**Kick-off: sealed three-finger pneumatic gripper**

Our customer supplies machine builders, who fit grippers to robots that load lathes and grinders. Open grippers seize there on coolant, chips and abrasive dust. We will build a sealed three-finger gripper run by compressed air, about 300 a year. Each builder designs his own fingers and bolts them on.

**What it must do**
- Move all three fingers together, so that a round part is always centred. Stroke 8 mm per finger.
- Carry a 5 kg part by friction alone at 6 bar, with a friction coefficient of 0.1, a safety factor of 2, and fingers reaching 40 mm above the finger axis.
- Work on 3 to 8 bar.
- Run at least one million cycles between greasings.
- Reach IP54 as delivered, and let the builder raise it to IP67 on flooded machines.
- After an emergency stop the machine's own valve holds the air pressure.

**Limits, without fingers**
- Within a circle of 145 mm with the fingers open, and 70 mm high.
- At most 1.5 kg.

**What it must fit**
- Robot side: three screws on a 75 mm circle, between the fingers, either M6 from above or M8 from below; two 5 mm dowels on the same circle.
- Fingers: four M5 screws on a 15 mm square standing on its corner, with 8 mm centring sleeves seated 3 mm deep.
- Top: three M5 threads with 8 mm sleeve seats on a 48.6 mm circle, for a sprung workpiece stop.
- Air: M5 ports at the side, repeated in the mounting face for supply without hoses.
- Two round magnetic switches, 4 mm thick and 22 mm long, exchangeable with the gripper on the robot.

**Cost and shop**
This is an upper-middle product: price matters, but after sealing and life. We are a machining shop. The volume will not pay for a mould or die, ours or a supplier's, and one fitter assembles each gripper by hand.

The designer's answer:

**What 5 kg asks of each finger**

Friction must hold twice the weight: 5 × 9.81 × 2 / 0.1 = 981 N over three fingers, or 327 N each at 6 bar. I rate each finger at 340 N. At 8 bar that becomes 453 N, and 40 mm above the finger axis it tips the jaw with 18 N m. There is a harsher case: if one finger jams while the others are free, it takes the whole piston force.

**One piston and a wedge**

Three radial cylinders would be simple, but the fingers would move independently and need a linkage to centre the part. One central piston driving one wedge with three hooks does both jobs. The hooks lean outward toward the bottom, in T-slots in the jaws. Piston up pushes the jaws out, and piston down pulls them in.

The hook angle trades force against height. At 35° from the axis, 11.6 mm of piston gives 8.12 mm of jaw, of which the hooks' play takes 0.12. The 55 mm bore less the 13 mm rod pulls with 1,346 N at 6 bar, or 449 N per jaw. With friction 0.1 the wedge turns this into 449 × 1.16 = 521 N. I estimate that guide friction takes 130 N and the finger's seal 20 N.

- At 45° the wedge delivers only 449 × 0.82 = 367 N before those losses, which is too little.
- At 25° the piston needs 17.4 mm. The extra 5.8 mm counts twice, in the cylinder and above the wedge, and the height reaches 74 mm.
- A 50 mm bore at 35° gives 425 N before losses. In the same proportion about 300 N remains.

No spring backs up the air, since the machine holds the pressure.

**Fitting the stack under 70 mm**

Cylinder, rod bearing and jaw chamber lie above one another. The wall between cylinder and chamber is only 3.4 mm thick, too short for a bearing and a seal. A flanged bronze bush 8.5 mm long therefore hangs 5.1 mm into the cylinder, and a 4.8 mm deep dish in the piston swallows it at the top of the stroke. The flange is also the upper stop. The lower stop is the bottom cover's pilot.

If one jaw jams while opening at 8 bar, the wedge is pushed aside with 1,901 × 1.16 = 2,210 N. On the 5 mm of bush beyond its seal groove that is about 2,210 / (13 × 5) = 34 MPa, which greased phosphor bronze stands at this slow, short stroke. The piston runs on a PTFE guide ring that stands 0.15 mm proud of its metal.

**Jaws that stand the finger's moment**

Each jaw is a steel slide, 13.92 mm wide, with three trapezoid ribs a side. Open, it is still guided over about 20 mm. Six flanks of 2.3 mm share the moment: 6 × 18,100 / (13.8 × 20²) = 20 MPa. A finger jammed while closing at 8 bar takes up to 1,795 × 1.16 = 2,080 N, which makes 90 MPa: rare, and far below the 500 MPa or so at which 7075-T6 yields. A single rib a side of this height would see 60 MPa in normal gripping, too much for an anodised slide that must last a million cycles.

Jaws and wedge are 16MnCr5, case-hardened and ground, because the hooks slide under load on narrow shoulders. Open, only 5.9 mm of hook height is still behind the jaw's lips, so that is where the jammed load counts. It presses on the shoulders with 2,740 / 25 = 110 MPa and bends the lips with about 190 MPa, against a core yield of about 600 MPa.

**A round shaft for a stock seal**

A seal that wipes the ribbed jaw itself would need its own mould. So each jaw carries a round steel adapter, 31.95 mm across, which a stock four-lipped X-ring wipes. The finger pattern sets the diameter: outside the 8 mm sleeve seats 1.4 mm of wall remains. The length of 15 mm keeps the seal on the ground surface at both ends of the stroke.

One M6 screw and two dowels hold the adapter. At 12 N m the screw clamps with about 10 kN, which resists tipping about the jaw's lower edge with 10,000 × 7 = 70 N m, against 453 × 47 = 21 N m from the finger. A jammed finger can bring 2,080 × 47 = 98 N m before losses, which would tip the adapter. Before release the joint needs more than 98 / 7 = 14 kN of clamping force, from a class 12.9 screw at a higher torque; the sleeve seats leave no room for a second screw.

An aluminium cover holds the X-ring and is centred in the body by a spigot. Its bore clears the adapter by 0.3 mm, so the ribs guide and the seal only seals. The cover's O-ring needs an unbroken face, so a bridge closes each guide over its outer end.

**Closing the top and the bottom**

The top plate is 1.5 mm stainless steel, flush with the rim. Fifteen M3 screws pull it onto metal lands. A 1 mm NBR gasket lies between them in channels 0.8 mm deep, so the depth sets its squeeze at 11 to 27%, whatever the torque. Windows leave the accessory seats open, and the gasket runs round each.

The bottom cover carries the cylinder seal and the robot's dowel holes. Its groove loops round the opening air's passage, so one O-ring seals both.

**Air, breathing and switches**

One M5 port leads under the piston and opens; the other leads above it and closes. Both are repeated in the mounting face, where plugs shut them. Only the builder's switches bring cables, and hoses are needed only at the side ports.

The adapters displace 3 × 802 mm² × 8 mm = 19 cm³ a stroke. A sealed chamber would pump coolant past its lips, so a third M5 port carries a sintered breather. For flooded machines the builder replaces it with purge air. At 0.5 bar this would push each finger outward with 802 × 0.05 = 40 N and leave only 300 N of grip, so I limit it to 0.15 bar, to be set on the builder's regulator, which costs 12 N and still exceeds the 0.1 bar of a metre of water.

A magnet ring on the piston works the switches. They are laid in from the side through 24 mm entries and slid down, with the gripper in place. A slot beside the closing port would start 4.5 mm from the port's axis, behind any valve more than 9 mm wide, so both slots lie in the back flank, which has no ports.

**Making 300 a year**

Everything is cut from bar, plate or sheet. The body is 7075-T6: bored on the lathe, milled, hard anodised and then honed in the cylinder. Its guides end inside the body, where no broach can pass through, so they are milled and then shaved to size. Covers are milled 6061-T6, with each seal groove cut in the same set-up as its pilot or spigot. Bush, piston and adapters are turned. Seals, magnet, dowels and screws are stock.

**Assembly and greasing**

The bush is pressed in from below and the wedge lowered from above. With the wedge held 18.2 mm up, each jaw slides in under its hook; pressing the wedge down draws all three home. Piston and bottom cover follow from below, then adapters, seal covers, gasket and top plate.

The ribs' tip gaps and a groove in each T-slot store grease. Renewing it means taking the covers off, and the gripper off the robot for the cylinder. I accept that for a housing with fewer openings.

**Against the brief**

- Fingers moving together: met, by one wedge; centring to be measured.
- Stroke 8 mm: not yet assured. Nominally 8.0 mm remains after play, with nothing to spare for tolerances. A deeper dish and a longer rod must add travel, within the 0.3 mm left under the cylinder's roof; to be measured.
- 5 kg at 6 bar: not shown, since 340 N against 327 N rests on estimated friction; to be measured, and if it falls short the bore must grow. The margin is 4%, for a part held still; with purge air 328 N remain, and practically no margin. Longer fingers, hard acceleration or lower pressure reduce the payload.
- 3 to 8 bar: to be tested, for leaks at 8 bar and free running at 3.
- One million cycles: to be tested; I plan greasing every 1.5 million.
- IP54, and IP67 with purge: to be tested, the latter also with the fingers opening at full speed, when the chamber draws in 19 cm³ and the low purge pressure may sag.
- Holding after a stop: met only with the machine's valve; without air the grip is lost. Holding after a torn hose: missed. A hose torn off behind that valve would drop the part, so a stock pilot-operated check valve must sit directly at the closing port, or in the robot's flange plate if air comes through the mounting face. How long it holds is to be tested, and it must be vented before anyone works on the fingers.
- Circle of 145 mm: met, 132 mm open.
- Height 70 mm: met, 62.5 mm over the screw heads.
- Mass 1.5 kg: met, about 1.3 kg.
- Robot, finger, top and air connections: met as drawn, on a 75 mm circle, a 15 mm square and a 48.6 mm circle, with M5 air ports in both places.
- Switches: they fit, in 4.2 mm slots in a flank without ports; switching points to be tested.
- No moulds or dies, hand assembly: met.
- Cost: not costed; to be worked out for 300 a year before release.

**Torn hoses: still to be worked out**

The check valve is not in the model that follows, and it holds up the release of every gripper. Three things have to be settled:

- Its size. To stay within the 145 mm circle, a valve 12 mm wide may stand only 27 mm off the flank.
- Its pilot line, which must branch from the opening air.
- Its release, which must still work at 3 bar.

design.py (build123d, millimetres) builds the pieces and their assembly, and ends with product, the parts list, where each made piece names the folder of its shop programs. Part 1 of 2:

FILE: design.py
"""Sealed three-jaw centric gripper: one air piston, a wedge hook, three jaws in three-tooth guides, 8 mm a jaw."""
import math

from build123d import *


# Heights count from the mounting face. An arm's or a flank's sizes are given as if it faced +x.
ARMS = (0, 120, 240)
FLANKS = (60, 180, 300)
PORT_FLANK, BACK_FLANK, NAME_FLANK = FLANKS
EDGE = 0.3  # broken edges and lead-ins
PITCH = {3: 0.5, 4: 0.7, 5: 0.8, 6: 1.0, 8: 1.25}
CORE = {3: 2.5, 4: 3.3, 5: 4.2, 6: 5.0, 8: 6.8}
CLEAR = {3: 3.4, 4: 4.5, 6: 6.6, 8: 8.5}
DRILL_POINT = 0.3  # length of a 118 degree point over its diameter

# Body, outside
BASE_D = 93
JAW_FLAT = 42.3
FLANK_FLAT = 43.3
BODY_Z = 5.5
ARM_Z = 18.5
LEDGE_Z = 35.5
TOP_Z = 59.5
JAW_Z = 38.5
ARM_W = 44
ARM_END = 44.3
ARM_CORNER = 0.6
WAIST_R = 5.5
UPPER_FLANK = 37
FLANK_R = 8
SCALLOP_R = 6
SCALLOP_EDGE_R = 1
RIM_W = 2
RIM_EDGE, LEDGE_EDGE = 0.7, 0.4
LEDGE_SWEEP = 28  # degrees to each side, over which a ledge's edge is chamfered

# Robot face: M6 screws from the ledge, or M8 from below
MOUNT_R = 37.5
MOUNT_M, MOUNT_THREAD = 8, 13
LOCATE_D = 5  # H7 for two ISO 8734 dowels
LOCATE_ARMS = ARMS[:2]

# Top plate and gasket
PLATE_T = 1.5
PLATE_PLAY = 0.25  # for a laser-cut edge
GASKET_T, GASKET_FITTED = 1, 0.8  # 50 Shore A, 0.1 either way: squeezed by 11 to 27%
LAND_Z = TOP_Z - PLATE_T  # the screws draw the plate down on metal lands
RECESS_Z = LAND_Z - GASKET_FITTED
CHANNEL_W, GASKET_GAP = 3, 0.75  # the gasket's bands lie in channels round the lands, with room to bulge
LAND_END, STAR_LAND_R = 41.8, 7.25
SILL_W = 12  # a land at each arm's end, which backs the seal cover's O-ring
TOP_M = 3
TOP_SCREW_L, TOP_THREAD = 6, 5.5  # short, to leave a wall over the adapters' rooms
TOP_ROW_Y = 13.5
TOP_ROW_X = (23.2, 39.2)
TOP_INNER_R = 15
STAR_R = 24.3  # seats for an accessory such as a pressure star
STAR_WINDOW_D = 10
STAR_THREAD = 10

# Seats for 8 mm centring sleeves, H7, over M5 threads
SLEEVE_D, SLEEVE_DEPTH, SLEEVE_M = 8, 3, 5

# Cylinder
BORE_D = 55
MOUTH_D = 56.5
MOUTH_Z, BORE_Z = 6.7, 8.2  # the cone between them leads the piston seal in
ROOF_R = 0.8
PISTON_STROKE = 11.6
FLOOR_Z = 31

# Rod bush: bronze, pressed into the cylinder's roof from below; air and piston both press its flange home
BUSH_SEAT_D, BUSH_TIGHT = 17, 0.04
BUSH_FLANGE_D, BUSH_L = 21, 8.5
BUSH_Z = FLOOR_Z - BUSH_L
ROD_BORE_D = 13
ROD_RING = (13, 1.5)
ROD_GROOVE_D, ROD_GROOVE_W, ROD_GROOVE_Z = 15.5, 2, 1.2  # from the flange's face

# Bottom cover
PILOT_D, PILOT_H = MOUTH_D - 0.1, MOUTH_Z - BODY_Z  # with room for two hard coats
RELIEF_D, RELIEF_DEPTH = 50, 0.5  # lets air under the piston, which stops on the pilot's rim
HUB_ROOM_D, HUB_ROOM_Z = 27, 3  # takes the piston's hub
BASE_RING = (59, 1.5)
BASE_GROOVE_D, BASE_GROOVE_W, BASE_GROOVE_DEPTH = 60.2, 2, 1.15
BASE_LOOP_R, BASE_LOOP_REACH = 4.7, 34  # the groove's loop round the riser of port A
BASE_M, BASE_SCREW_L, BASE_THREAD = 4, 12, 8
BASE_SCREW_AT = (35, 13)
CLOCK_PIN_AT = (37, 10)  # on the nameplate's flank
NOTCH_W, NOTCH_DEPTH, NOTCH_ARM = 9, 5, ARMS[2]

# Piston, from the underside of its rim
PISTON_Z = BODY_Z + PILOT_H
PISTON_D = BORE_D - 0.4  # only the guide ring and the seal touch the bore
PISTON_H = 9
PISTON_OVER = 0.3  # left under the roof at the top of the stroke
PISTON_HUB_D, PISTON_HUB_H = 26, 3.2
DISH_D, DISH_Z = BUSH_FLANGE_D + 1, BUSH_Z - PISTON_STROKE - PISTON_Z  # its floor stops on the rod bush
BAND_T, BAND_W, BAND_GAP = 1.55, 2.4, 1.5  # guide ring for an ISO 10766 groove
BAND_GROOVE_D, BAND_GROOVE_W, BAND_GROOVE_Z = 51.8, 2.5, BORE_Z - PISTON_Z
PISTON_RING = (50, 2.5)
PISTON_GROOVE_D, PISTON_GROOVE_W, PISTON_GROOVE_Z = 50.7, 3.15, 4.8  # the seal never crosses a port, even as it is put in
MAGNET_OD, MAGNET_ID, MAGNET_T = 48, 42, 3
MAGNET_SEAT_D, MAGNET_Z = MAGNET_OD + 0.1, PISTON_H - MAGNET_T
NOSE_RING, NOSE_RING_SEAT_D = (10, 1), 12.6  # lies round the rod's nose, and holds air from either side
NOSE_SEAT_D, NOSE_L = NOSE_RING[0], 2.25
PISTON_SCREW_L, ROD_FREE, ROD_THREAD = 25, 10, 22  # the screw stretches freely in the rod's end, and so keeps its preload
ROOF_Z = PISTON_Z + PISTON_H + PISTON_STROKE + PISTON_OVER

# M6 joints of piston and adapters
MAIN_M, MAIN_HEAD_D = 6, 11
JOINT_RING, JOINT_SEAT_D = (7, 1), 9.1  # shuts an adapter's screw hole
FACE_RING_DEPTH = 0.75  # for all cords of 1 mm

# Wedge hook
WEDGE_ANGLE = 35
SLOPE = math.tan(math.radians(WEDGE_ANGLE))
JAW_STROKE = PISTON_STROKE * SLOPE  # 8.12, of which the hooks' play takes 0.12
ROD_D = ROD_BORE_D - 0.06  # the press fit closes the bush by half of this play
ROD_Z = PISTON_Z + DISH_Z - NOSE_L
ROD_LEAD = (0.3, 1.1)  # radial, axial
ROD_NOSE_D, ROD_ROOT_R = NOSE_SEAT_D - 0.04, 0.5  # the nose centres the piston and bears on it in line with the screw's head
HOOK_Z, HOOK_H = FLOOR_Z + 0.5, 14
HOOK_REACH = 26.5  # the foot of a hook's back, from the axis
HOOK_W, HOOK_T, HOOK_EDGE = 10, 3.5, 0.4
NECK_W, NECK_H, NECK_R = 3.8, 3.5, 0.5
HOOK_LAND, HOOK_LEAD = 0.4, 0.8  # blunt a hook's toe, and lead it between the walls of its slot
HEEL_LEAD = (0.6, 1.2)  # along the foot and up the shoulder: leads a hook behind the jaw's lips
HUB_R = 8.5

# Base jaw and its guide
GUIDE_W = 14
GUIDE_TOP_Z = 52
GUIDE_OPEN_TO = 37.5  # beyond this a bridge closes the guide, for the seals to lie on
GUIDE_END_R, GUIDE_CORNER_R = 5.5, 3
GUIDE_LEAD, GUIDE_EDGE = 0.5, 0.45  # round the guide's mouth, and along its teeth
RIB_Z, RIB_PITCH = 41.5, 6.5
RIB_BASE, RIB_H, RIB_ANGLE = 4, 2.8, 15
ROOT_R = 0.5  # in the corners of ribs and T-slot
RIB_PLAY, RIB_TIP_PLAY = 0.04, 0.2  # at each flank, and over the tip, where it holds grease
JAW_W = GUIDE_W - 0.08
JAW_LOW_Z, JAW_HIGH_Z = HOOK_Z, GUIDE_TOP_Z - 0.5
JAW_END = 40.8
JAW_LEAD = (0.3, 0.5)  # across and along, all round the jaw's inner end
HOOK_PLAY = 0.05  # a side
NECK_PLAY = NECK_R + 2 * HOOK_PLAY  # a side: the lips' edges clear the neck's root radii, and the lips bear flat on the ground shoulders
LIP_T = 3
UNDER_LIPS = HOOK_T + HOOK_PLAY + LIP_T
JAW_TIP = HOOK_REACH - UNDER_LIPS * math.hypot(1, SLOPE) - SLOPE * (JAW_HIGH_Z - JAW_LOW_Z)
GREASE_D, GREASE_DEPTH = 2.5, 0.4  # a groove along the T-slot's floor
LIP_TOP_Z = 49  # the lips end below the jaw's top, so that the jaw slides in under the raised hook
WINDOW_W, WINDOW_TO, WINDOW_R = HOOK_W + 0.5, 12.3, 2.2
HOOKING_LIFT = LIP_TOP_Z - HOOK_Z + 0.7  # the wedge's height for this; 0.5 more or less will do
JAW_THREAD = 9
PIN_D, PIN_L, PIN_IN = 3, 8, 4.5  # ISO 8734, pressed into adapter or body by PIN_IN
PIN_OUT = PIN_L - PIN_IN
PIN_PRESS_D, PIN_SLIP_D = PIN_D - 0.02, PIN_D + 0.03
JAW_PINS = ((-4, 7), (4, 7))  # across and up from the jaw's axis

# Adapter
ADAPTER_D = 31.95
ADAPTER_L = 15
ADAPTER_LEAD = (0.4, 0.8)  # radial, axial
ADAPTER_HEAD_DEPTH, ADAPTER_SCREW_L = 6.3, 16
FINGER_SQUARE, FINGER_ANGLES = 15, (0, 90, 180, 270)  # stands on its corner
FINGER_THREAD = 11
ADAPTER_ROOM_D, ADAPTER_ROOM_DEPTH = 34.6, 4  # in the body; it also centres the seal cover

# Seal cover
COVER_T = 10.5
COVER_CORNER, COVER_EDGE = 2, 0.15
COVER_BORE_D = 32.6  # clears the adapter when a finger tilts the jaw
SPIGOT_D, SPIGOT_L = ADAPTER_ROOM_D - 0.1, 2  # with room for two hard coats
COVER_HOLES = (35, 31)
COVER_M = 4
COVER_SCREW_L, COVER_THREAD = 14, 9
COVER_HEAD_D, COVER_HEAD_DEPTH = 8, 4.2
LIP_SEAL = (31.42, 2.62)  # bore and section of a four-lipped X-ring, AS568-124
LIP_GROOVE_D, LIP_GROOVE_W, LIP_GROOVE_Z = 36.4, 3.2, 5.8  # from the cover's back
COVER_RING = (35, 1)
COVER_GROOVE_W = 1.5  # round the spigot

# Air: M5 ports. A opens, B closes; both are repeated in the base
PORT_M, PORT_THREAD, PASSAGE_D = 5, 6, 2.5
PORT_A, PORT_B = (-9, 9.5), (9, ROOF_Z)  # across the flank, height
RISER_A = (29.5, PORT_A[0])  # from port A down to a duct in the bottom cover, which leads under the piston
DUCT_TO, DUCT_Z = 21.5, 3.7
PASSAGE_A_TO, PASSAGE_B_TO = RISER_A[0], 23.5  # B runs on a little along the cylinder's roof
BASE_PORT_A, BASE_PORT_B = (16, PORT_A[0]), (35, PORT_B[0])
RISER_D = 2.2  # joins the base port B to the side port
PORT_RING, PORT_SEAT_D = (5, 1), 7.1
PLUG_L, PLUG_SUNK = 4, 0.3  # the thread of base port A ends short of the cylinder, so that its plug cannot reach the piston
PURGE_AT = (-9, 31.2)
PURGE_D, PURGE_TO = 3.3, 12
BREATHER_AF, BREATHER_COLLAR, BREATHER_HEX, BREATHER_NOSE = 8, 1.5, 3.2, 2
BREATHER_NOSE_D, BREATHER_STUD, BREATHER_TURN = 7.2, 4, 10
FILTER_D, FILTER_T, FILTER_SUNK = 5.3, 1.5, 0.2

# C-slots for 4 mm magnetic switches, both in the back flank, clear of what is screwed into the air ports
SWITCH_D, SWITCH_SLOT_W = 4.2, 3
ENTRY_W, ENTRY_R, ENTRY_Z = 4.4, 1.6, (32, 56)  # a switch 22 long is laid in here from the side, and slid down
SWITCH_X, SWITCH_Y = 31.5, 15
ENTRY_X = SWITCH_X - ENTRY_W / 2
SWITCH_SLOTS = ((BACK_FLANK, SWITCH_Y), (BACK_FLANK, -SWITCH_Y))

# Nameplate
NAME_W, NAME_H, NAME_R, NAME_T = 26, 13, 3, 0.5
NAME_Z, NAME_PLAY, NAME_DEPTH = 17, 0.3, 0.6

# ISO 4762: head diameter, head height, key, depth of the socket
CAP_HEADS = {3: (5.5, 3, 2.5, 1.65), 4: (7, 4, 3, 2.2), 6: (10, 6, 5, 3.3)}
# ISO 10642: head diameter, key, depth of the socket; and the countersink that takes the head
SUNK_HEADS = {4: (8.96, 2.5, 1.8), 6: (13.44, 4, 2.5)}
SINK_D = {4: 9.4, 6: 13.8}
KNURL_TEETH, KNURL_W, KNURL_DEPTH = 24, 0.55, 0.1


def turned(angle, x, y=0):
    """The point (x, y) of an arm or flank that faces along angle."""
    c, s = math.cos(math.radians(angle)), math.sin(math.radians(angle))
    return x * c - y * s, x * s + y * c


def facing(angle, distance):
    """The upright plane of an arm or flank: x across it, y up from the mounting face, z outward."""
    return Plane(origin=turned(angle, distance), x_dir=turned(angle, 0, 1), z_dir=turned(angle, 1))


def underside(z):
    """The plane at height z for holes drilled upward; (x, -y) on it lies at (x, y)."""
    return Plane(origin=(0, 0, z), x_dir=(1, 0, 0), z_dir=(0, 0, -1))


def from_below(points):
    return [(x, -y) for x, y in points]


def from_axis(vertex):
    return math.hypot(vertex.X, vertex.Y)


def hook_plane(x, z):
    """Square to a hook, at the foot of its back: x across the hook, y out of its back, z up along it."""
    return Plane(origin=(x, 0, z), x_dir=(0, -1, 0), z_dir=(-SLOPE, 0, 1))


TOP_SCREWS = [turned(a, x, y) for a in ARMS for x in TOP_ROW_X for y in (-TOP_ROW_Y, TOP_ROW_Y)] + [turned(a, TOP_INNER_R) for a in FLANKS]
STAR_SEATS = [turned(a, STAR_R) for a in FLANKS]
MOUNT_HOLES = [turned(a, MOUNT_R) for a in FLANKS]
LOCATE_HOLES = [turned(a, MOUNT_R) for a in LOCATE_ARMS]
BASE_SCREWS = [turned(a, BASE_SCREW_AT[0], side * BASE_SCREW_AT[1]) for a in ARMS for side in (-1, 1)]
BASE_PORTS = [turned(PORT_FLANK, *p) for p in (BASE_PORT_A, BASE_PORT_B)]
RISER, DUCT_END = turned(PORT_FLANK, *RISER_A), turned(PORT_FLANK, DUCT_TO, RISER_A[1])
CLOCK_PIN = turned(NAME_FLANK, *CLOCK_PIN_AT)
SWITCH_HOLES = [turned(a, SWITCH_X, y) for a, y in SWITCH_SLOTS]
COVER_SCREWS = [(u * COVER_HOLES[0] / 2, v * COVER_HOLES[1] / 2) for u, v in ((1, 1), (-1, 1), (-1, -1), (1, -1))]
FINGER_HOLES = [turned(a, FINGER_SQUARE / math.sqrt(2)) for a in FINGER_ANGLES]
RIB_LEVELS = [RIB_Z + k * RIB_PITCH for k in (-1, 0, 1)]


def drilled_depth(size, thread):
    """A blind hole's full diameter goes two pitches past its thread."""
    return thread + 2 * PITCH[size]


def sunk_by(size):
    """How far a countersunk head lies below its face."""
    return (SINK_D[size] - SUNK_HEADS[size][0]) / 2


def hole(*stages, mouth=0, point=True):
    """A stepped hole down from the origin: (diameter, depth) for each stage, a chamfered mouth and the drill's point."""
    first, (last, bottom) = stages[0][0] / 2, stages[-1]
    corners, top = [(0, 0), (first + mouth, 0)], mouth
    for d, depth in stages:
        corners += [(d / 2, -top), (d / 2, -depth)]
        top = depth
    corners.append((0, -bottom - DRILL_POINT * last * point))
    with BuildPart() as tool:
        with BuildSketch(Plane.XZ):
            Polygon(*dict.fromkeys(corners), align=None)
        revolve(axis=Axis.Z)
    return tool.part


def tapped(size, thread):
    """The stages of a blind tapped hole."""
    return (size, thread), (CORE[size], drilled_depth(size, thread))


def base_outline():
    """A round with flats under the jaws and on the flanks."""
    with BuildSketch() as outline:
        Circle(BASE_D / 2)
        RegularPolygon(JAW_FLAT, 3, major_radius=False, rotation=FLANKS[0], mode=Mode.INTERSECT)
        RegularPolygon(FLANK_FLAT, 3, major_radius=False, rotation=ARMS[0], mode=Mode.INTERSECT)
    return outline.sketch


def arm_corners():
    """What the chamfers take off the arms' outer corners."""
    x, y, over = ARM_END - ARM_CORNER, ARM_W / 2, 1
    with BuildSketch() as corners:
        with PolarLocations(0, len(ARMS)):
            Polygon((x - over / 2, y + over / 2), (x + 2 * over, y - 2 * over), (x + 2 * over, y + over / 2), align=None)
        mirror(about=Plane.XZ)
    return corners.sketch


def waist_outline(end=ARM_END):
    """Between the arms' undersides and the ledges: the arms blend into the round."""
    side = ARM_W / 2
    blend = Vector(math.sqrt((BASE_D / 2 + WAIST_R) ** 2 - (side + WAIST_R) ** 2), side + WAIST_R)
    on_round = blend.normalized() * BASE_D / 2
    with BuildSketch() as arm:
        Polygon((0, 0), (end, 0), (end, side), (blend.X, side), (on_round.X, on_round.Y), align=None)
        with Locations(blend):
            Circle(WAIST_R, mode=Mode.SUBTRACT)
        mirror(about=Plane.XZ)
    with BuildSketch() as outline:
        add(base_outline())
        with PolarLocations(0, len(ARMS)):
            add(arm.sketch)
        add(arm_corners(), mode=Mode.SUBTRACT)
    return outline.sketch


def star_outline(end=ARM_END, inset=0):
    """Three arms with flat flanks between them; inset moves sides and flanks inward."""
    side, flank = ARM_W / 2 - inset, UPPER_FLANK - inset
    root = (flank - side * math.sin(math.radians(FLANKS[0]))) / math.cos(math.radians(FLANKS[0]))
    with BuildSketch() as outline:
        Polygon(*[turned(a, *p) for a in ARMS for p in ((root, -side), (end, -side), (end, side), (root, side))], align=None)
        fillet(outline.vertices().sort_by(from_axis)[:6], FLANK_R + inset)
    return outline.sketch


def head_outline(end=ARM_END):
    """Above the ledges: a scallop in each flank clears a mounting screw."""
    with BuildSketch() as outline:
        add(star_outline(end))
        add(arm_corners(), mode=Mode.SUBTRACT)
        with Locations(*MOUNT_HOLES):
            Circle(SCALLOP_R, mode=Mode.SUBTRACT)
        fillet([v for v in outline.vertices() if any(abs(math.dist((v.X, v.Y), p) - SCALLOP_R) < 0.01 and from_axis(v) > UPPER_FLANK for p in MOUNT_HOLES)], SCALLOP_EDGE_R)
    return outline.sketch


def plate_outline():
    """Top plate and gasket, with the windows over the star's seats."""
    with BuildSketch() as outline:
        add(star_outline(ARM_END - PLATE_PLAY, RIM_W + PLATE_PLAY))
        with Locations(*MOUNT_HOLES):
            Circle(SCALLOP_R + PLATE_PLAY, mode=Mode.SUBTRACT)
        with Locations(*STAR_SEATS):
            Circle(STAR_WINDOW_D / 2, mode=Mode.SUBTRACT)
    return outline.sketch


def lands(gap=0):
    """What the top plate lies on: an island round each flank's five screws, and a sill at each arm's end; gap widens them."""
    channel = CHANNEL_W - gap
    with BuildSketch() as outline:
        add(star_outline(LAND_END + gap, RIM_W + channel))
        with PolarLocations(0, len(ARMS)):
            Rectangle(ARM_END, GUIDE_W + 2 * channel, align=(Align.MIN, Align.CENTER), mode=Mode.SUBTRACT)
        with Locations(*MOUNT_HOLES):
            Circle(SCALLOP_R + channel, mode=Mode.SUBTRACT)
        with Locations(*STAR_SEATS):
            Circle(STAR_LAND_R - gap, mode=Mode.SUBTRACT)
        with PolarLocations(ARM_END, len(ARMS)):
            Rectangle(ARM_END - LAND_END + gap, SILL_W + 2 * gap, align=(Align.MAX, Align.CENTER))
    return outline.sketch


def rib_half(y, play=0):
    """Half the height of a rib, or with play of its groove, at y from the jaw's middle."""
    return RIB_BASE / 2 - (y - JAW_W / 2) * math.tan(math.radians(RIB_ANGLE)) + play / math.cos(math.radians(RIB_ANGLE))


def ribbed_section(width, low, high, flank_play=0, tip_play=0):
    """Corners of a jaw's section, or with play of its guide's, as (across, height)."""
    root, tip = width / 2, JAW_W / 2 + RIB_H + tip_play
    side = [(root, low)]
    for z in RIB_LEVELS:
        side += [(y, z + up * rib_half(y, flank_play)) for y, up in ((root, -1), (tip, -1), (tip, 1), (root, 1))]
    side.append((root, high))
    return side + [(-y, z) for y, z in reversed(side)]


def at_roots(outline, width):
    """The corners in which the ribs of a section meet its core."""
    return [v for v in outline.vertices() if abs(abs(v.X) - width / 2) < 0.001 and abs(v.Y - RIB_Z) < 1.5 * RIB_PITCH - ROOT_R]


def guide_section():
    with BuildSketch() as section:
        Polygon(*ribbed_section(GUIDE_W, FLOOR_Z, GUIDE_TOP_Z, RIB_PLAY, RIB_TIP_PLAY), align=None)
        chamfer(at_roots(section, GUIDE_W), GUIDE_EDGE)
    return section.sketch


def jaw_section(inset=0):
    with BuildSketch() as section:
        Polygon(*ribbed_section(JAW_W - 2 * inset, JAW_LOW_Z + inset, JAW_HIGH_Z - inset, -inset, -inset), align=None)
        fillet(at_roots(section, JAW_W - 2 * inset), ROOT_R + inset)
    return section.sketch


CYLINDER_SECTION = [
    (0, BODY_Z), (MOUTH_D / 2 + EDGE, BODY_Z), (MOUTH_D / 2, BODY_Z + EDGE), (MOUTH_D / 2, MOUTH_Z), (BORE_D / 2, BORE_Z), (BORE_D / 2, ROOF_Z),
    (BUSH_SEAT_D / 2 + EDGE, ROOF_Z), (BUSH_SEAT_D / 2, ROOF_Z + EDGE), (BUSH_SEAT_D / 2, FLOOR_Z), (0, FLOOR_Z)]


def chamber_outline():
    """The three guides where they are open to the top."""
    with BuildSketch() as outline:
        with PolarLocations(0, len(ARMS)):
            Rectangle(GUIDE_OPEN_TO, GUIDE_W, align=(Align.MIN, Align.CENTER))
        fillet(outline.vertices().sort_by(from_axis)[:3], GUIDE_CORNER_R)
        fillet(outline.vertices().sort_by(from_axis)[-6:], GUIDE_END_R)
    return outline.sketch


def switch_entry(y):
    with BuildSketch() as outline:
        with Locations((y, sum(ENTRY_Z) / 2)):
            RectangleRounded(ENTRY_W, ENTRY_Z[1] - ENTRY_Z[0], ENTRY_R)
    return outline.sketch


def base_ring_line():
    """The middle of the bottom O-ring's groove: a circle with a loop round the riser of port A."""
    r, loop = BASE_GROOVE_D / 2, BASE_LOOP_REACH - BASE_LOOP_R
    leaves = math.degrees(math.acos((r - BASE_LOOP_R) / loop))
    with BuildLine(Plane.XY.rotated((0, 0, math.degrees(math.atan2(RISER[1], RISER[0]))))) as line:
        round_part = CenterArc((0, 0), r, leaves, 360 - 2 * leaves)
        loop_part = CenterArc((loop, 0), BASE_LOOP_R, -leaves, 2 * leaves)
        Line(round_part @ 1, loop_part @ 0)
        Line(loop_part @ 1, round_part @ 0)
    return line.wire()


def name_pocket():
    with BuildSketch() as outline:
        with Locations((0, NAME_Z)):
            RectangleRounded(NAME_W + 2 * NAME_PLAY, NAME_H + 2 * NAME_PLAY, NAME_R + NAME_PLAY)
    return outline.sketch


def make_body():
    with BuildPart() as body:
        # Base, waist and head
        extrude(Plane.XY.offset(BODY_Z) * base_outline(), ARM_Z - BODY_Z)
        chamfer(body.edges().group_by(Axis.Z)[0], EDGE)
        extrude(Plane.XY.offset(ARM_Z) * waist_outline(), LEDGE_Z - ARM_Z)
        extrude(Plane.XY.offset(LEDGE_Z) * head_outline(), TOP_Z - LEDGE_Z)
        chamfer(body.edges().group_by(Axis.Z)[-1], RIM_EDGE)
        for flank in FLANKS:
            with BuildSketch(Plane.XZ.rotated((0, 0, flank))):
                Polygon((FLANK_FLAT - LEDGE_EDGE, LEDGE_Z), (FLANK_FLAT, LEDGE_Z - LEDGE_EDGE), (FLANK_FLAT, LEDGE_Z), align=None)
            extrude(amount=ARM_W / 2 - RIM_W, both=True, mode=Mode.SUBTRACT)
            with BuildSketch(Plane.XZ.rotated((0, 0, flank - LEDGE_SWEEP))):
                Polygon((BASE_D / 2 - LEDGE_EDGE, LEDGE_Z), (BASE_D / 2 + LEDGE_EDGE, LEDGE_Z - 2 * LEDGE_EDGE), (BASE_D / 2 + LEDGE_EDGE, LEDGE_Z), align=None)
            revolve(axis=Axis.Z, revolution_arc=2 * LEDGE_SWEEP, mode=Mode.SUBTRACT)
        extrude(Plane.XY.offset(RECESS_Z) * star_outline(ARM_END + 1, RIM_W), TOP_Z - RECESS_Z, mode=Mode.SUBTRACT)
        extrude(Plane.XY.offset(RECESS_Z) * lands(), GASKET_FITTED, dir=(0, 0, 1))

        # Cylinder, seat of the rod bush and jaw chamber
        with BuildSketch(Plane.XZ) as cylinder:
            Polygon(*CYLINDER_SECTION, align=None)
            fillet(cylinder.vertices().sort_by_distance((BORE_D / 2, ROOF_Z))[0], ROOF_R)
        revolve(axis=Axis.Z, mode=Mode.SUBTRACT)
        extrude(Plane.XY.offset(FLOOR_Z) * chamber_outline(), TOP_Z - FLOOR_Z, mode=Mode.SUBTRACT)

        # Each arm: toothed guide with its lead-in, room for the adapter, threads for the seal cover
        for arm in ARMS:
            extrude(facing(arm, 0) * guide_section(), ARM_END, mode=Mode.SUBTRACT)
            extrude(facing(arm, ARM_END - ADAPTER_ROOM_DEPTH - GUIDE_LEAD) * guide_section(), GUIDE_LEAD, taper=-45, mode=Mode.SUBTRACT)
            with Locations(facing(arm, ARM_END) * Pos(0, JAW_Z)):
                add(hole((ADAPTER_ROOM_D, ADAPTER_ROOM_DEPTH), mouth=EDGE, point=False), mode=Mode.SUBTRACT)
                with Locations(*COVER_SCREWS):
                    add(hole(*tapped(COVER_M, COVER_THREAD)), mode=Mode.SUBTRACT)

        # From the top
        with Locations(*[(x, y, LAND_Z) for x, y in TOP_SCREWS]):
            add(hole(*tapped(TOP_M, TOP_THREAD)), mode=Mode.SUBTRACT)
        with Locations(*[(x, y, RECESS_Z) for x, y in STAR_SEATS]):
            add(hole((SLEEVE_D, SLEEVE_DEPTH), *tapped(SLEEVE_M, STAR_THREAD), mouth=EDGE), mode=Mode.SUBTRACT)
        with Locations(*[(x, y, LEDGE_Z) for x, y in MOUNT_HOLES]):
            add(hole((CORE[MOUNT_M], LEDGE_Z - BODY_Z), mouth=EDGE, point=False), mode=Mode.SUBTRACT)

        # From below
        with Locations(underside(BODY_Z)):
            with Locations(*from_below(MOUNT_HOLES)):
                add(hole((MOUNT_M, MOUNT_THREAD), point=False), mode=Mode.SUBTRACT)
            with Locations(*from_below(BASE_SCREWS)):
                add(hole(*tapped(BASE_M, BASE_THREAD)), mode=Mode.SUBTRACT)
            with Locations(*from_below([CLOCK_PIN])):
                add(hole((PIN_PRESS_D, PIN_IN + 1), mouth=EDGE), mode=Mode.SUBTRACT)
            with Locations(*from_below(BASE_PORTS[1:])):
                add(hole((PORT_SEAT_D, FACE_RING_DEPTH), (RISER_D, PORT_B[1] - BODY_Z)), mode=Mode.SUBTRACT)
            with Locations(*from_below([RISER])):
                add(hole((PASSAGE_D, PORT_A[1] + 1 - BODY_Z)), mode=Mode.SUBTRACT)
            with Locations(*from_below(SWITCH_HOLES)):
                add(hole((SWITCH_D, ENTRY_Z[0] + ENTRY_R - BODY_Z)), mode=Mode.SUBTRACT)

        # Flanks: working ports, purge port, nameplate pocket, switch slots
        with Locations(facing(PORT_FLANK, FLANK_FLAT)):
            for port, to in ((PORT_A, PASSAGE_A_TO), (PORT_B, PASSAGE_B_TO)):
                with Locations(port):
                    add(hole(*tapped(PORT_M, PORT_THREAD), (PASSAGE_D, FLANK_FLAT - to)), mode=Mode.SUBTRACT)
        with Locations(facing(NAME_FLANK, FLANK_FLAT) * Pos(*PURGE_AT)):
            add(hole(*tapped(PORT_M, PORT_THREAD), (PURGE_D, FLANK_FLAT - PURGE_TO)), mode=Mode.SUBTRACT)
        extrude(facing(NAME_FLANK, FLANK_FLAT) * name_pocket(), -NAME_DEPTH, mode=Mode.SUBTRACT)
        for flank, y in SWITCH_SLOTS:
            with BuildSketch(facing(flank, SWITCH_X)):
                with Locations((y, LEDGE_Z / 2)):
                    Rectangle(SWITCH_SLOT_W, LEDGE_Z)
            extrude(amount=FLANK_FLAT - SWITCH_X, mode=Mode.SUBTRACT)
            extrude(facing(flank, FLANK_FLAT) * switch_entry(y), ENTRY_X - FLANK_FLAT, mode=Mode.SUBTRACT)
    return body.part


def make_bottom_cover():
    with BuildPart() as cover:
        extrude(base_outline(), BODY_Z)
        chamfer(cover.edges().group_by(Axis.Z)[0] + cover.edges().group_by(Axis.Z)[-1], EDGE)
        with BuildSketch():
            with Locations(turned(NOTCH_ARM, JAW_FLAT)):
                SlotOverall(2 * NOTCH_DEPTH, NOTCH_W, rotation=NOTCH_ARM)
            with Locations(*SWITCH_HOLES):
                Circle(SWITCH_D / 2)
            for flank, y in SWITCH_SLOTS:
                with Locations(turned(flank, SWITCH_X, y)):
                    Rectangle(BASE_D / 2 - SWITCH_X, SWITCH_SLOT_W, rotation=flank, align=(Align.MIN, Align.CENTER))
        extrude(amount=BODY_Z, mode=Mode.SUBTRACT)

        # Pilot in the cylinder's mouth, which is also the piston's lower stop, and the seal groove round it
        with BuildSketch(Plane.XY.offset(BODY_Z)):
            Circle(PILOT_D / 2)
        extrude(amount=PILOT_H)
        chamfer(cover.edges().group_by(Axis.Z)[-1], EDGE)
        with BuildSketch(Plane.XY.offset(BODY_Z)):
            add(Face(base_ring_line().offset_2d(BASE_GROOVE_W / 2)))
            add(Face(base_ring_line().offset_2d(-BASE_GROOVE_W / 2)), mode=Mode.SUBTRACT)
        extrude(amount=-BASE_GROOVE_DEPTH, mode=Mode.SUBTRACT)
        with Locations((0, 0, PISTON_Z)):
            add(hole((RELIEF_D, RELIEF_DEPTH), (HUB_ROOM_D, PISTON_Z - HUB_ROOM_Z), point=False), mode=Mode.SUBTRACT)

        # Duct from the riser of port A, through the pilot's rim
        with BuildSketch(Plane.XY.offset(DUCT_Z)):
            SlotArc(Edge.make_line(RISER, DUCT_END), PASSAGE_D)
        extrude(amount=PISTON_Z - DUCT_Z, mode=Mode.SUBTRACT)
        with Locations((*CLOCK_PIN, BODY_Z)):
            add(hole((PIN_SLIP_D, BODY_Z), mouth=EDGE, point=False), mode=Mode.SUBTRACT)

        # Robot face
        with Locations(underside(0)):
            with Locations(*from_below(MOUNT_HOLES)):
                add(hole((CLEAR[MOUNT_M], BODY_Z), point=False), mode=Mode.SUBTRACT)
            with Locations(*from_below(LOCATE_HOLES)):
                add(hole((LOCATE_D, BODY_Z), mouth=EDGE, point=False), mode=Mode.SUBTRACT)
            with Locations(*from_below(BASE_SCREWS)):
                add(hole((CLEAR[BASE_M], BODY_Z), mouth=(SINK_D[BASE_M] - CLEAR[BASE_M]) / 2, point=False), mode=Mode.SUBTRACT)
            with Locations(*from_below(BASE_PORTS)):
                add(hole((PORT_M, BODY_Z), (CORE[PORT_M], PISTON_Z), point=False), mode=Mode.SUBTRACT)
    return cover.part


def make_top_plate():
    with BuildPart() as plate:
        extrude(plate_outline(), PLATE_T)
        with Locations(*[(x, y, PLATE_T) for x, y in TOP_SCREWS]):
            Hole(CLEAR[TOP_M] / 2)
    return plate.part


def make_top_gasket():
    """Narrow bands round the jaw chamber, round the star's seats and along the rim."""
    with BuildPart() as gasket:
        with BuildSketch():
            add(plate_outline())
            add(chamber_outline(), mode=Mode.SUBTRACT)
            add(lands(GASKET_GAP), mode=Mode.SUBTRACT)
        extrude(amount=GASKET_T)
    return gasket.part


def cover_outline():
    with BuildSketch() as outline:
        with Locations((0, (TOP_Z + ARM_Z) / 2 - JAW_Z)):
            Rectangle(ARM_W, TOP_Z - ARM_Z)
        chamfer(outline.vertices(), COVER_CORNER)
    return outline.sketch


def make_seal_cover():
    """Its back lies on z = 0, the jaw's axis is z, and y is up."""
    with BuildPart() as cover:
        extrude(cover_outline(), COVER_T)
        chamfer(cover.edges().group_by(Axis.Z)[0] + cover.edges().group_by(Axis.Z)[-1], COVER_EDGE)
        with BuildSketch():
            Circle(SPIGOT_D / 2)
        extrude(amount=-SPIGOT_L)
        chamfer(cover.edges().group_by(Axis.Z)[0], EDGE)
        with Locations(underside(-SPIGOT_L)):
            add(hole((COVER_BORE_D, SPIGOT_L + COVER_T), mouth=EDGE, point=False), mode=Mode.SUBTRACT)
        with BuildSketch(Plane.XY.offset(LIP_GROOVE_Z)):
            Circle(LIP_GROOVE_D / 2)
        extrude(amount=LIP_GROOVE_W, mode=Mode.SUBTRACT)
        with BuildSketch():
            Circle(SPIGOT_D / 2 + COVER_GROOVE_W)
            Circle(SPIGOT_D / 2, mode=Mode.SUBTRACT)
        extrude(amount=FACE_RING_DEPTH, mode=Mode.SUBTRACT)
        with Locations(*[(x, y, COVER_T) for x, y in COVER_SCREWS]):
            CounterBoreHole(CLEAR[COVER_M] / 2, COVER_HEAD_D / 2, COVER_HEAD_DEPTH)
    return cover.part


def make_adapter():
    """Its back lies on z = 0, and y is up. The finger face takes M5 screws and 8 mm centring sleeves."""
    r, (lead_r, lead_z) = ADAPTER_D / 2, ADAPTER_LEAD
    with BuildPart() as adapter:
        with BuildSketch(Plane.XZ):
            Polygon((0, 0), (r - EDGE, 0), (r, EDGE), (r, ADAPTER_L - lead_z), (r - lead_r, ADAPTER_L), (0, ADAPTER_L), align=None)
        revolve(axis=Axis.Z)
        with Locations((0, 0, ADAPTER_L)):
            CounterBoreHole(CLEAR[MAIN_M] / 2, MAIN_HEAD_D / 2, ADAPTER_HEAD_DEPTH)
            with Locations(*FINGER_HOLES):
                add(hole((SLEEVE_D, SLEEVE_DEPTH), mouth=EDGE, point=False), mode=Mode.SUBTRACT)
                with Locations((0, 0, -SLEEVE_DEPTH)):
                    add(hole(*tapped(SLEEVE_M, FINGER_THREAD - SLEEVE_DEPTH), mouth=EDGE), mode=Mode.SUBTRACT)
        with Locations(underside(0)):
            add(hole((JOINT_SEAT_D, FACE_RING_DEPTH), point=False), mode=Mode.SUBTRACT)
            with Locations(*from_below(JAW_PINS)):
                add(hole((PIN_PRESS_D, PIN_IN + 1), mouth=EDGE), mode=Mode.SUBTRACT)
    return adapter.part


def jaw_bar(inset, short):
    """A jaw's section, cut off on the slant at its inner end, short of the lips' face."""
    with BuildPart() as bar:
        extrude(Plane.YZ * Pos(0, -JAW_Z) * jaw_section(inset), -JAW_END)
        split(bisect_by=Plane((hook_plane(HOOK_REACH - JAW_END + short, HOOK_Z - JAW_Z) * Pos(0, -UNDER_LIPS)).position, z_dir=(1, 0, SLOPE)))
    return bar.part


def jaw_window():
    """Over the lips, seen from above."""
    with BuildSketch() as outline:
        with Locations((WINDOW_TO / 2 - JAW_END, 0)):
            RectangleRounded(WINDOW_TO, WINDOW_W, WINDOW_R)
    return outline.sketch


def make_base_jaw():
    """The origin lies on the jaw's axis, in the face that carries the adapter; x points outward."""
    inner_end = lambda bar: bar.faces().filter_by(Axis((0, 0, 0), (1, 0, SLOPE)))[0]
    bar, nose = jaw_bar(0, JAW_LEAD[1]), jaw_bar(JAW_LEAD[0], 0)
    with BuildPart() as window:
        extrude(Plane.XY.offset(LIP_TOP_Z - JAW_Z) * jaw_window(), HOOK_H)
        fillet(window.edges().group_by(Axis.Z)[0], ROOT_R)
    with BuildPart() as jaw:
        # The ribbed bar, with a lead-in round its slanted end
        add(bar)
        loft([inner_end(bar), inner_end(nose)], ruled=True)

        # T-slot for the hook, with a grease groove, and the window by which the hook comes in
        with BuildSketch(hook_plane(HOOK_REACH - JAW_END, HOOK_Z - JAW_Z)):
            with Locations((0, -HOOK_T / 2)):
                RectangleRounded(HOOK_W + 2 * HOOK_PLAY, HOOK_T + 2 * HOOK_PLAY, ROOT_R)
            Rectangle(NECK_W + 2 * NECK_PLAY, 2 * UNDER_LIPS, align=(Align.CENTER, Align.MAX))
            with Locations((0, HOOK_PLAY + GREASE_DEPTH - GREASE_D / 2)):
                Circle(GREASE_D / 2)
        extrude(amount=JAW_END, both=True, mode=Mode.SUBTRACT)
        add(window.part, mode=Mode.SUBTRACT)

        with Locations(Plane.YZ):
            add(hole(*tapped(MAIN_M, JAW_THREAD)), mode=Mode.SUBTRACT)
            with Locations(*JAW_PINS):
                add(hole((PIN_SLIP_D, PIN_OUT + 1), mouth=EDGE), mode=Mode.SUBTRACT)
    return jaw.part


def hook_outline():
    """The wedge's three arms, seen from above."""
    reach = HOOK_REACH - HOOK_LAND
    with BuildSketch() as outline:
        with PolarLocations(reach / 2, len(ARMS)):
            Rectangle(reach, HOOK_W)
        fillet(outline.vertices().sort_by(from_axis)[:3], HUB_R)
        chamfer(outline.vertices().sort_by(from_axis)[-6:], HOOK_LEAD)
    return outline.sketch


def hook_head():
    """The section of a hook's head, with its back on y = 0."""
    with BuildSketch() as section:
        Rectangle(HOOK_W, HOOK_T, align=(Align.CENTER, Align.MAX))
        chamfer(section.vertices(), HOOK_EDGE)
    return section.sketch


def make_wedge_hook():
    """The origin lies in the rod's end."""
    rod, r, nose, (lead_r, lead_z) = HOOK_Z - ROD_Z, ROD_D / 2, ROD_NOSE_D / 2, ROD_LEAD
    heel, (heel_x, heel_up) = HOOK_REACH - HOOK_T * math.hypot(1, SLOPE), HEEL_LEAD
    with BuildPart() as wedge:
        extrude(Plane.XY.offset(rod) * hook_outline(), HOOK_H)
        for arm in ARMS:
            # Back, neck and the chamfers that clear the slot's corners
            with BuildSketch(Plane(Rot(Z=arm) * hook_plane(HOOK_REACH, rod).location)):
                with Locations((0, -HOOK_T)):
                    Rectangle(2 * HOOK_W, HOOK_H, align=(Align.CENTER, Align.MIN))
                with Locations(*[(side * (NECK_W + HOOK_W) / 2, -HOOK_T - NECK_H / 2) for side in (-1, 1)]):
                    RectangleRounded(HOOK_W, NECK_H, NECK_R)
                add(hook_head(), mode=Mode.SUBTRACT)
            extrude(amount=HOOK_REACH, both=True, mode=Mode.SUBTRACT)
            # Lead-in at the foot of each shoulder
            for side in (-1, 1):
                with BuildSketch(Plane.XZ.rotated((0, 0, arm)).offset(side * NECK_W / 2)):
                    with Locations((heel, rod)):
                        Polygon((heel_x, 0), turned(WEDGE_ANGLE, 0, heel_up), (-heel_up, 0), align=None)
                extrude(amount=side * HOOK_W / 2, mode=Mode.SUBTRACT)
        with BuildSketch(Plane.XZ):
            Polygon((0, 0), (nose - EDGE, 0), (nose, EDGE), (nose, NOSE_L), (r - lead_r, NOSE_L), (r, NOSE_L + lead_z),
                    (r, rod - ROD_ROOT_R), (r + ROD_ROOT_R, rod - ROD_ROOT_R), (r + ROD_ROOT_R, rod), (0, rod), align=None)
            with Locations((r + ROD_ROOT_R, rod - ROD_ROOT_R)):
                Circle(ROD_ROOT_R, mode=Mode.SUBTRACT)
        revolve(axis=Axis.Z)
        with Locations(underside(0)):
            add(hole((CLEAR[MAIN_M], ROD_FREE), *tapped(MAIN_M, ROD_THREAD)), mode=Mode.SUBTRACT)
    return wedge.part


def make_rod_bush():
    """The origin lies in the flange's face, on which the piston stops."""
    bore, groove, seat, flange, shoulder = ROD_BORE_D / 2, ROD_GROOVE_D / 2, (BUSH_SEAT_D + BUSH_TIGHT) / 2, BUSH_FLANGE_D / 2, ROOF_Z - BUSH_Z
    with BuildPart() as bush:
        with BuildSketch(Plane.XZ):
            Polygon((bore, 0), (flange - EDGE, 0), (flange, EDGE), (flange, shoulder), (seat, shoulder), (seat, BUSH_L - 2 * EDGE), (seat - EDGE / 2, BUSH_L),
                    (bore + EDGE, BUSH_L), (bore, BUSH_L - EDGE), (bore, ROD_GROOVE_Z + ROD_GROOVE_W), (groove, ROD_GROOVE_Z + ROD_GROOVE_W),
                    (groove, ROD_GROOVE_Z), (bore, ROD_GROOVE_Z), align=None)
        revolve(axis=Axis.Z)
    return bush.part


def make_piston():
    """The origin lies in the underside of its rim, which is its lower stop face."""
    r, hub, seat, dish = PISTON_D / 2, PISTON_HUB_D / 2, MAGNET_SEAT_D / 2, DISH_D / 2
    with BuildPart() as piston:
        with BuildSketch(Plane.XZ):
            Polygon((0, -PISTON_HUB_H), (hub - EDGE, -PISTON_HUB_H), (hub, EDGE - PISTON_HUB_H), (hub, 0), (r - EDGE, 0), (r, EDGE), (r, PISTON_H - EDGE), (r - EDGE, PISTON_H),
                    (seat + EDGE, PISTON_H), (seat, PISTON_H - EDGE), (seat, MAGNET_Z), (dish + MAGNET_Z - DISH_Z, MAGNET_Z), (dish, DISH_Z), (0, DISH_Z), align=None)
            for d, w, z in ((BAND_GROOVE_D, BAND_GROOVE_W, BAND_GROOVE_Z), (PISTON_GROOVE_D, PISTON_GROOVE_W, PISTON_GROOVE_Z)):
                with Locations((d / 2, z)):
                    Rectangle(r, w, align=Align.MIN, mode=Mode.SUBTRACT)
        revolve(axis=Axis.Z)
        with Locations((0, 0, DISH_Z)):
            add(hole((NOSE_RING_SEAT_D, FACE_RING_DEPTH), (NOSE_SEAT_D, NOSE_L), point=False), mode=Mode.SUBTRACT)
        with Locations(underside(-PISTON_HUB_H)):
            add(hole((CLEAR[MAIN_M], PISTON_H), mouth=(SINK_D[MAIN_M] - CLEAR[MAIN_M]) / 2, point=False), mode=Mode.SUBTRACT)
    return piston.part


def make_nameplate():
    with BuildPart() as plate:
        with BuildSketch():
            RectangleRounded(NAME_W, NAME_H, NAME_R)
        extrude(amount=NAME_T)
    return plate.part


# Bought parts

def make_cap_screw(size, length, knurled=False):
    head_d, head_h, key, socket = CAP_HEADS[size]
    with BuildPart() as screw:
        with BuildSketch():
            Circle(head_d / 2)
        extrude(amount=head_h)
        fillet(screw.edges().sort_by(Axis.Z)[-1], head_h / 6)
        chamfer(screw.edges().sort_by(Axis.Z)[0], head_h / 15)
        if knurled:
            with BuildSketch(Plane.XY.offset(head_h / 6)):
                with PolarLocations(head_d / 2, KNURL_TEETH):
                    Polygon((-KNURL_DEPTH, 0), (0, -KNURL_W / 2), (0, KNURL_W / 2), align=None)
            extrude(amount=head_h * 0.6, mode=Mode.SUBTRACT)
        with BuildSketch(Plane.XY.offset(head_h)):
            RegularPolygon(key / 2, 6, major_radius=False, rotation=30)
        extrude(amount=-socket, mode=Mode.SUBTRACT)
        with Locations((0, 0, head_h)):
            add(hole((0.9 * key, socket), mouth=0.15 * key, point=False), mode=Mode.SUBTRACT)
        with BuildSketch():
            Circle(size / 2)
        extrude(amount=-length)
        chamfer(screw.edges().sort_by(Axis.Z)[0], 0.6 * PITCH[size])
    return screw.part


def make_countersunk_screw(size, length):
    head_d, key, socket = SUNK_HEADS[size]
    with BuildPart() as screw:
        with BuildSketch(Plane.XZ):
            Polygon((0, 0), (head_d / 2, 0), (size / 2, (size - head_d) / 2), (size / 2, -length), (0, -length), align=None)
        revolve(axis=Axis.Z)
        chamfer(screw.edges().sort_by(Axis.Z)[0], 0.6 * PITCH[size])
        with BuildSketch():
            RegularPolygon(key / 2, 6, major_radius=False)
        extrude(amount=-socket, mode=Mode.SUBTRACT)
    return screw.part


def make_port_plug():
    key, socket = 2.5, 1.56  # ISO 4026
    with BuildPart() as plug:
        Cylinder(PORT_M / 2, PLUG_L, align=(Align.CENTER, Align.CENTER, Align.MAX))
        chamfer(plug.edges().sort_by(Axis.Z)[0], 0.6)
        with BuildSketch():
            RegularPolygon(key / 2, 6, major_radius=False)
        extrude(amount=-socket, mode=Mode.SUBTRACT)
    return plug.part


def make_dowel():
    with BuildPart() as pin:
        Cylinder(PIN_D / 2, PIN_L, align=(Align.CENTER, Align.CENTER, Align.MIN))
        chamfer(pin.edges().filter_by(GeomType.CIRCLE), 0.25)
    return pin.part


def make_o_ring(bore, cord, gland=None):
    """gland: the two diameters between which a radial seal lies, pressing on both."""
    with BuildPart() as ring:
        Torus(sum(gland) / 4 if gland else (bore + cord) / 2, cord / 2)
    return ring.part


def make_base_ring():
    """The bottom O-ring, as it lies in its groove."""
    line = base_ring_line()
    with BuildPart() as ring:
        with BuildSketch(Plane(line @ 0, z_dir=line % 0)):
            Circle(BASE_RING[1] / 2)
        sweep(path=line)
    return ring.part


def make_lip_seal():
    """Two lips press on the adapter and two on the groove; grease stays between them."""
    section = LIP_SEAL[1]
    with BuildPart() as seal:
        with BuildSketch(Plane.XZ):
            with Locations(((ADAPTER_D + LIP_GROOVE_D) / 4, 0)):
                RectangleRounded(section, section, section / 6)
                with PolarLocations(section * 0.7, 4):
                    Circle(section / 3, mode=Mode.SUBTRACT)
        revolve(axis=Axis.Z)
    return seal.part


def make_guide_ring():
    with BuildPart() as ring:
        with BuildSketch():
            Circle(BAND_GROOVE_D / 2 + BAND_T)
            Circle(BAND_GROOVE_D / 2, mode=Mode.SUBTRACT)
            Rectangle(BORE_D, BAND_GAP, rotation=FLANKS[0], align=(Align.MIN, Align.CENTER), mode=Mode.SUBTRACT)
        extrude(amount=BAND_W / 2, both=True)
    return ring.part


def make_magnet_ring():
    with BuildPart() as ring:
        with BuildSketch():
            Circle(MAGNET_OD / 2)
            Circle(MAGNET_ID / 2, mode=Mode.SUBTRACT)
        extrude(amount=MAGNET_T)
    return ring.part


BREATHER_H = BREATHER_COLLAR + BREATHER_HEX + BREATHER_NOSE


def make_breather():
    """M5 stud below z = 0."""
    r, shoulder = BREATHER_AF / 2, BREATHER_COLLAR + BREATHER_HEX
    with BuildPart() as breather:
        with BuildSketch(Plane.XY.offset(BREATHER_COLLAR)):
            RegularPolygon(r, 6, major_radius=False)
        extrude(amount=BREATHER_HEX)
        with BuildSketch(Plane.XZ):
            Polygon((0, BREATHER_COLLAR), (r + 0.1, BREATHER_COLLAR), (r + 1, BREATHER_COLLAR + 0.5), (r + 1, shoulder - 0.6), (r - 0.1, shoulder), (0, shoulder), align=None)
        revolve(axis=Axis.Z, mode=Mode.INTERSECT)
        with BuildSketch():
            Circle(r - 0.05)
        extrude(amount=BREATHER_COLLAR)
        with BuildSketch(Plane.XY.offset(shoulder)):
            Circle(r - 0.15)
        extrude(amount=BREATHER_NOSE / 4)
        with BuildSketch(Plane.XY.offset(shoulder)):
            Circle(BREATHER_NOSE_D / 2)
        extrude(amount=BREATHER_NOSE)
        fillet(breather.edges().sort_by(Axis.Z)[-1], 0.8)
        with BuildSketch():
            Circle(PORT_M / 2)
        extrude(amount=-BREATHER_STUD)
        with Locations((0, 0, BREATHER_H)):
            add(hole((FILTER_D, FILTER_SUNK + FILTER_T), (PASSAGE_D, BREATHER_H + BREATHER_STUD), point=False), mode=Mode.SUBTRACT)
    return breather.part


def make_breather_filter():
    pore, spacing = 0.3, 1  # the pores of the sintered bronze
    with BuildPart() as disc:
        with BuildSketch():
            Circle(FILTER_D / 2)
            with Locations(*[turned(60 * k / ring, ring * spacing) for ring in (1, 2) for k in range(6 * ring)], (0, 0)):
                Circle(pore / 2, mode=Mode.SUBTRACT)
        extrude(amount=FILTER_T)
    return disc.part


def on_jaw(arm, distance):
    """On a jaw's axis: z outward, y up."""
    return facing(arm, distance) * Pos(0, JAW_Z)

def upward(x, y, z):
    """For a screw that is put in from below."""
    return Pos(x, y, z) * Rot(X=180)


def o_ring(size):
    return {"bought": "ORING %gx%g" % size, "material": "rubber NBR", "finish": "black rubber"}


if __name__ == "__main__":
    jaw, adapter, seal_cover, lip_seal, dowel = make_base_jaw(), make_adapter(), make_seal_cover(), make_lip_seal(), make_dowel()
    top_screw, cover_screw = make_cap_screw(TOP_M, TOP_SCREW_L, knurled=True), make_cap_screw(COVER_M, COVER_SCREW_L)
    adapter_screw, base_screw, plug = make_cap_screw(MAIN_M, ADAPTER_SCREW_L), make_countersunk_screw(BASE_M, BASE_SCREW_L), make_port_plug()
    joint_ring, cover_ring = make_o_ring(*JOINT_RING), make_o_ring(*COVER_RING)
    on_purge_port = facing(NAME_FLANK, FLANK_FLAT) * Pos(*PURGE_AT) * Rot(Z=BREATHER_TURN)
    assembly = Compound(children=[
        Location() * make_body(),  # Body-1
        Location() * make_bottom_cover(),  # Bottom cover-1
        Pos(Z=RECESS_Z - (GASKET_T - GASKET_FITTED) / 2) * make_top_gasket(),  # Top gasket-1
        Pos(Z=LAND_Z) * make_top_plate(),  # Top plate-1
        *[Pos(x, y, TOP_Z) * top_screw for x, y in TOP_SCREWS],  # Top screw
        *[on_jaw(a, ARM_END) * seal_cover for a in ARMS],  # Seal cover
        *[on_jaw(a, ARM_END + LIP_GROOVE_Z + LIP_GROOVE_W / 2) * lip_seal for a in ARMS],  # Lip seal
        *[on_jaw(a, ARM_END + FACE_RING_DEPTH / 2) * cover_ring for a in ARMS],  # Cover O-ring
        *[on_jaw(a, ARM_END + COVER_T - COVER_HEAD_DEPTH) * Pos(*p) * cover_screw for a in ARMS for p in COVER_SCREWS],  # Cover screw
        *[Rot(Z=a) * Pos(JAW_END, 0, JAW_Z) * jaw for a in ARMS],  # Base jaw
        *[on_jaw(a, JAW_END - PIN_OUT) * Pos(*p) * dowel for a in ARMS for p in JAW_PINS],  # Jaw dowel
        *[on_jaw(a, JAW_END) * adapter for a in ARMS],  # Adapter
        *[on_jaw(a, JAW_END + FACE_RING_DEPTH / 2) * joint_ring for a in ARMS],  # Adapter O-ring
        *[on_jaw(a, JAW_END + ADAPTER_L - ADAPTER_HEAD_DEPTH) * adapter_screw for a in ARMS],  # Adapter screw
        Pos(Z=ROD_Z) * make_wedge_hook(),  # Wedge hook-1
        Pos(Z=BUSH_Z) * make_rod_bush(),  # Rod bush-1
        Pos(Z=BUSH_Z + ROD_GROOVE_Z + ROD_GROOVE_W / 2) * make_o_ring(*ROD_RING, (ROD_D, ROD_GROOVE_D)),  # Rod seal-1
        Pos(Z=PISTON_Z) * make_piston(),  # Piston-1
        Pos(Z=PISTON_Z + PISTON_GROOVE_Z + PISTON_GROOVE_W / 2) * make_o_ring(*PISTON_RING, (PISTON_GROOVE_D, BORE_D)),  # Piston seal-1
        Pos(Z=PISTON_Z + BAND_GROOVE_Z + BAND_GROOVE_W / 2) * make_guide_ring(),  # Guide ring-1
        Pos(Z=PISTON_Z + MAGNET_Z) * make_magnet_ring(),  # Magnet ring-1
        Pos(Z=ROD_Z + NOSE_L - FACE_RING_DEPTH / 2) * make_o_ring(*NOSE_RING),  # Piston O-ring-1
        upward(0, 0, PISTON_Z - PISTON_HUB_H + sunk_by(MAIN_M)) * make_countersunk_screw(MAIN_M, PISTON_SCREW_L),  # Piston screw-1
        Pos(Z=BODY_Z - BASE_GROOVE_DEPTH / 2) * make_base_ring(),  # Bottom O-ring-1
        Pos(*BASE_PORTS[1], BODY_Z + FACE_RING_DEPTH / 2) * make_o_ring(*PORT_RING),  # Port O-ring-1
        upward(*CLOCK_PIN, BODY_Z + PIN_IN) * dowel,  # Cover dowel-1
        *[upward(x, y, sunk_by(BASE_M)) * base_screw for x, y in BASE_SCREWS],  # Bottom screw
        *[upward(x, y, PLUG_SUNK) * plug for x, y in BASE_PORTS],  # Port plug
        on_purge_port * make_breather(),  # Breather-1
        on_purge_port * Pos(Z=BREATHER_H - FILTER_SUNK - FILTER_T) * make_breather_filter(),  # Breather filter-1
        facing(NAME_FLANK, FLANK_FLAT - NAME_DEPTH) * Pos(0, NAME_Z) * make_nameplate(),  # Nameplate-1
    ])

    GOLD = "#b09c68 anodised aluminium"
    BREATHER = "breather M5, nickel-plated brass with a sintered bronze filter"
    DOWEL = {"bought": "hardened dowel pin 3 m6 x 8, steel, ISO 8734", "material": "hardened steel, 60 HRC", "finish": "ground steel", "grams": 0.44}
    JAWS = list(enumerate(ARMS, 1))
    UP, DOWN = [0, 0, 1], [0, 0, -1]
    out = lambda angle: [*turned(angle, 1), 0]
    at = lambda angle, x, y, z: [*turned(angle, x, y), z]
    copies = lambda name, first, count: [f"{name}-{first + k}" for k in range(count)]
    jaw_pins = lambda n: copies("Jaw dowel", 2 * n - 1, 2)
    hook_middle = (HOOK_REACH - SLOPE * HOOK_H / 2, 0, HOOK_Z + HOOK_H / 2)

    BAR, MOST_BAR, PURGE_BAR, GRIP, FINGER_L = 6, 8, 0.15, 340, 40
    PULL = round(math.pi / 4 * (BORE_D ** 2 - ROD_BORE_D ** 2) * BAR / 10)

    # Supply: air at 3 to 8 bar from an outside 5/2 valve, on ports A and B. Nothing in the gripper is electric, so it has no cables.
    product = {
        "name": "Sealed three-jaw pneumatic gripper, bore 55, 8 mm a jaw",
        "yearly": 300,
        "pieces": {
            "Body": {"folder": "body", "material": "aluminium 7075-T6", "finish": GOLD},
            "Bottom cover": {"folder": "bottom_cover", "material": "aluminium 6061-T6", "finish": GOLD},
            "Seal cover": {"folder": "seal_cover", "material": "aluminium 6061-T6", "finish": GOLD},
            "Top plate": {"folder": "top_plate", "material": "stainless steel 304", "finish": "#cdd0d5 stainless steel"},
            "Top gasket": {"folder": "top_gasket", "material": "rubber NBR", "finish": "#8d7b62 rubber"},
            "Base jaw": {"folder": "base_jaw", "material": "case-hardening steel 16MnCr5", "finish": "dark grey phosphated steel"},
            "Wedge hook": {"folder": "wedge_hook", "material": "case-hardening steel 16MnCr5", "finish": "dark grey phosphated steel"},
            "Rod bush": {"folder": "rod_bush", "material": "phosphor bronze", "finish": "bronze"},
            "Piston": {"folder": "piston", "material": "aluminium 6061-T6", "finish": "aluminium"},
            "Adapter": {"folder": "adapter", "material": "alloy steel 42CrMo4", "finish": "nickel"},
            "Nameplate": {"folder": "nameplate", "material": "aluminium 5052-H32", "finish": "#7d2a35 paint"},
            "Top screw": {"bought": f"ISO4762 M{TOP_M}x{TOP_SCREW_L}", "finish": "#d8d8da stainless steel"},
            "Cover screw": {"bought": f"ISO4762 M{COVER_M}x{COVER_SCREW_L}", "finish": "blackened steel"},
            "Adapter screw": {"bought": f"ISO4762 M{MAIN_M}x{ADAPTER_SCREW_L}", "finish": "blackened steel"},
            "Piston screw": {"bought": f"ISO10642 M{MAIN_M}x{PISTON_SCREW_L}", "finish": "blackened steel"},
            "Bottom screw": {"bought": f"ISO10642 M{BASE_M}x{BASE_SCREW_L}", "finish": "blackened steel"},
            "Port plug": {"bought": f"ISO4026 M{PORT_M}x{PLUG_L}", "finish": "stainless steel"},
            "Jaw dowel": DOWEL,
            "Cover dowel": DOWEL,
            "Piston seal": o_ring(PISTON_RING),
            "Rod seal": o_ring(ROD_RING),
            "Piston O-ring": o_ring(NOSE_RING),
            "Adapter O-ring": o_ring(JOINT_RING),
            "Cover O-ring": o_ring(COVER_RING),
            "Bottom O-ring": o_ring(BASE_RING),
            "Port O-ring": o_ring(PORT_RING),
            "Lip seal": {"bought": "X-ring %g x %g, AS568-124, NBR 70" % LIP_SEAL, "material": "rubber NBR", "finish": "black rubber", "grams": 0.7},
            "Guide ring": {"bought": f"piston guide ring for a bore of {BORE_D} and a groove {BAND_GROOVE_W} x {BAND_T}, split, bronze-filled PTFE",
                           "material": "PTFE", "finish": "#6b4a2f plastic", "grams": 1.9, "flexible": True},
            "Magnet ring": {"bought": f"cylinder magnet ring {MAGNET_OD} x {MAGNET_ID} x {MAGNET_T}, bonded neodymium, magnetised along", "material": "bonded neodymium", "finish": "dark grey", "grams": 7.6},
            "Breather": {"bought": BREATHER, "material": "brass", "finish": "nickel", "grams": 2.7,
                         "threads": [{"male": True, "d": PORT_M, "pitch": PITCH[PORT_M], "from": [0, 0, 0], "to": [0, 0, -BREATHER_STUD]}]},
            "Breather filter": {"bought": BREATHER, "material": "sintered bronze", "finish": "bronze", "grams": 0.2},
        },
        "bodies": {
            "housing": ["Body-1"],
            "piston": ["Piston-1", "Wedge hook-1", "Piston seal-1", "Guide ring-1", "Magnet ring-1", "Piston O-ring-1", "Piston screw-1"],
            **{f"jaw {n}": [f"Base jaw-{n}", f"Adapter-{n}", f"Adapter O-ring-{n}", f"Adapter screw-{n}", *jaw_pins(n)] for n, _ in JAWS},
        },
        # Torques in N m: piston screw 7, adapter screws 12, M4 screws 2.5, top screws 0.9. The rod bush is pressed in with retaining compound, which seals its seat.
        # Grease, at assembly and every 1.5 million cycles: 4 g of water-resistant lithium complex NLGI 2 with MoS2 on hooks, T-slots and ribs;
        # 1.5 g of NLGI 1 cylinder grease that suits NBR on bore, rod, adapters and all seals.
        "joins": [
            ["Rod bush-1", "Body-1", "press"],
            ["Magnet ring-1", "Piston-1", "glue"],
            ["Nameplate-1", "Body-1", "glue"],
            ["Cover dowel-1", "Body-1", "press"],
            *[[pin, f"Adapter-{n}", "press"] for n, _ in JAWS for pin in jaw_pins(n)],
        ],
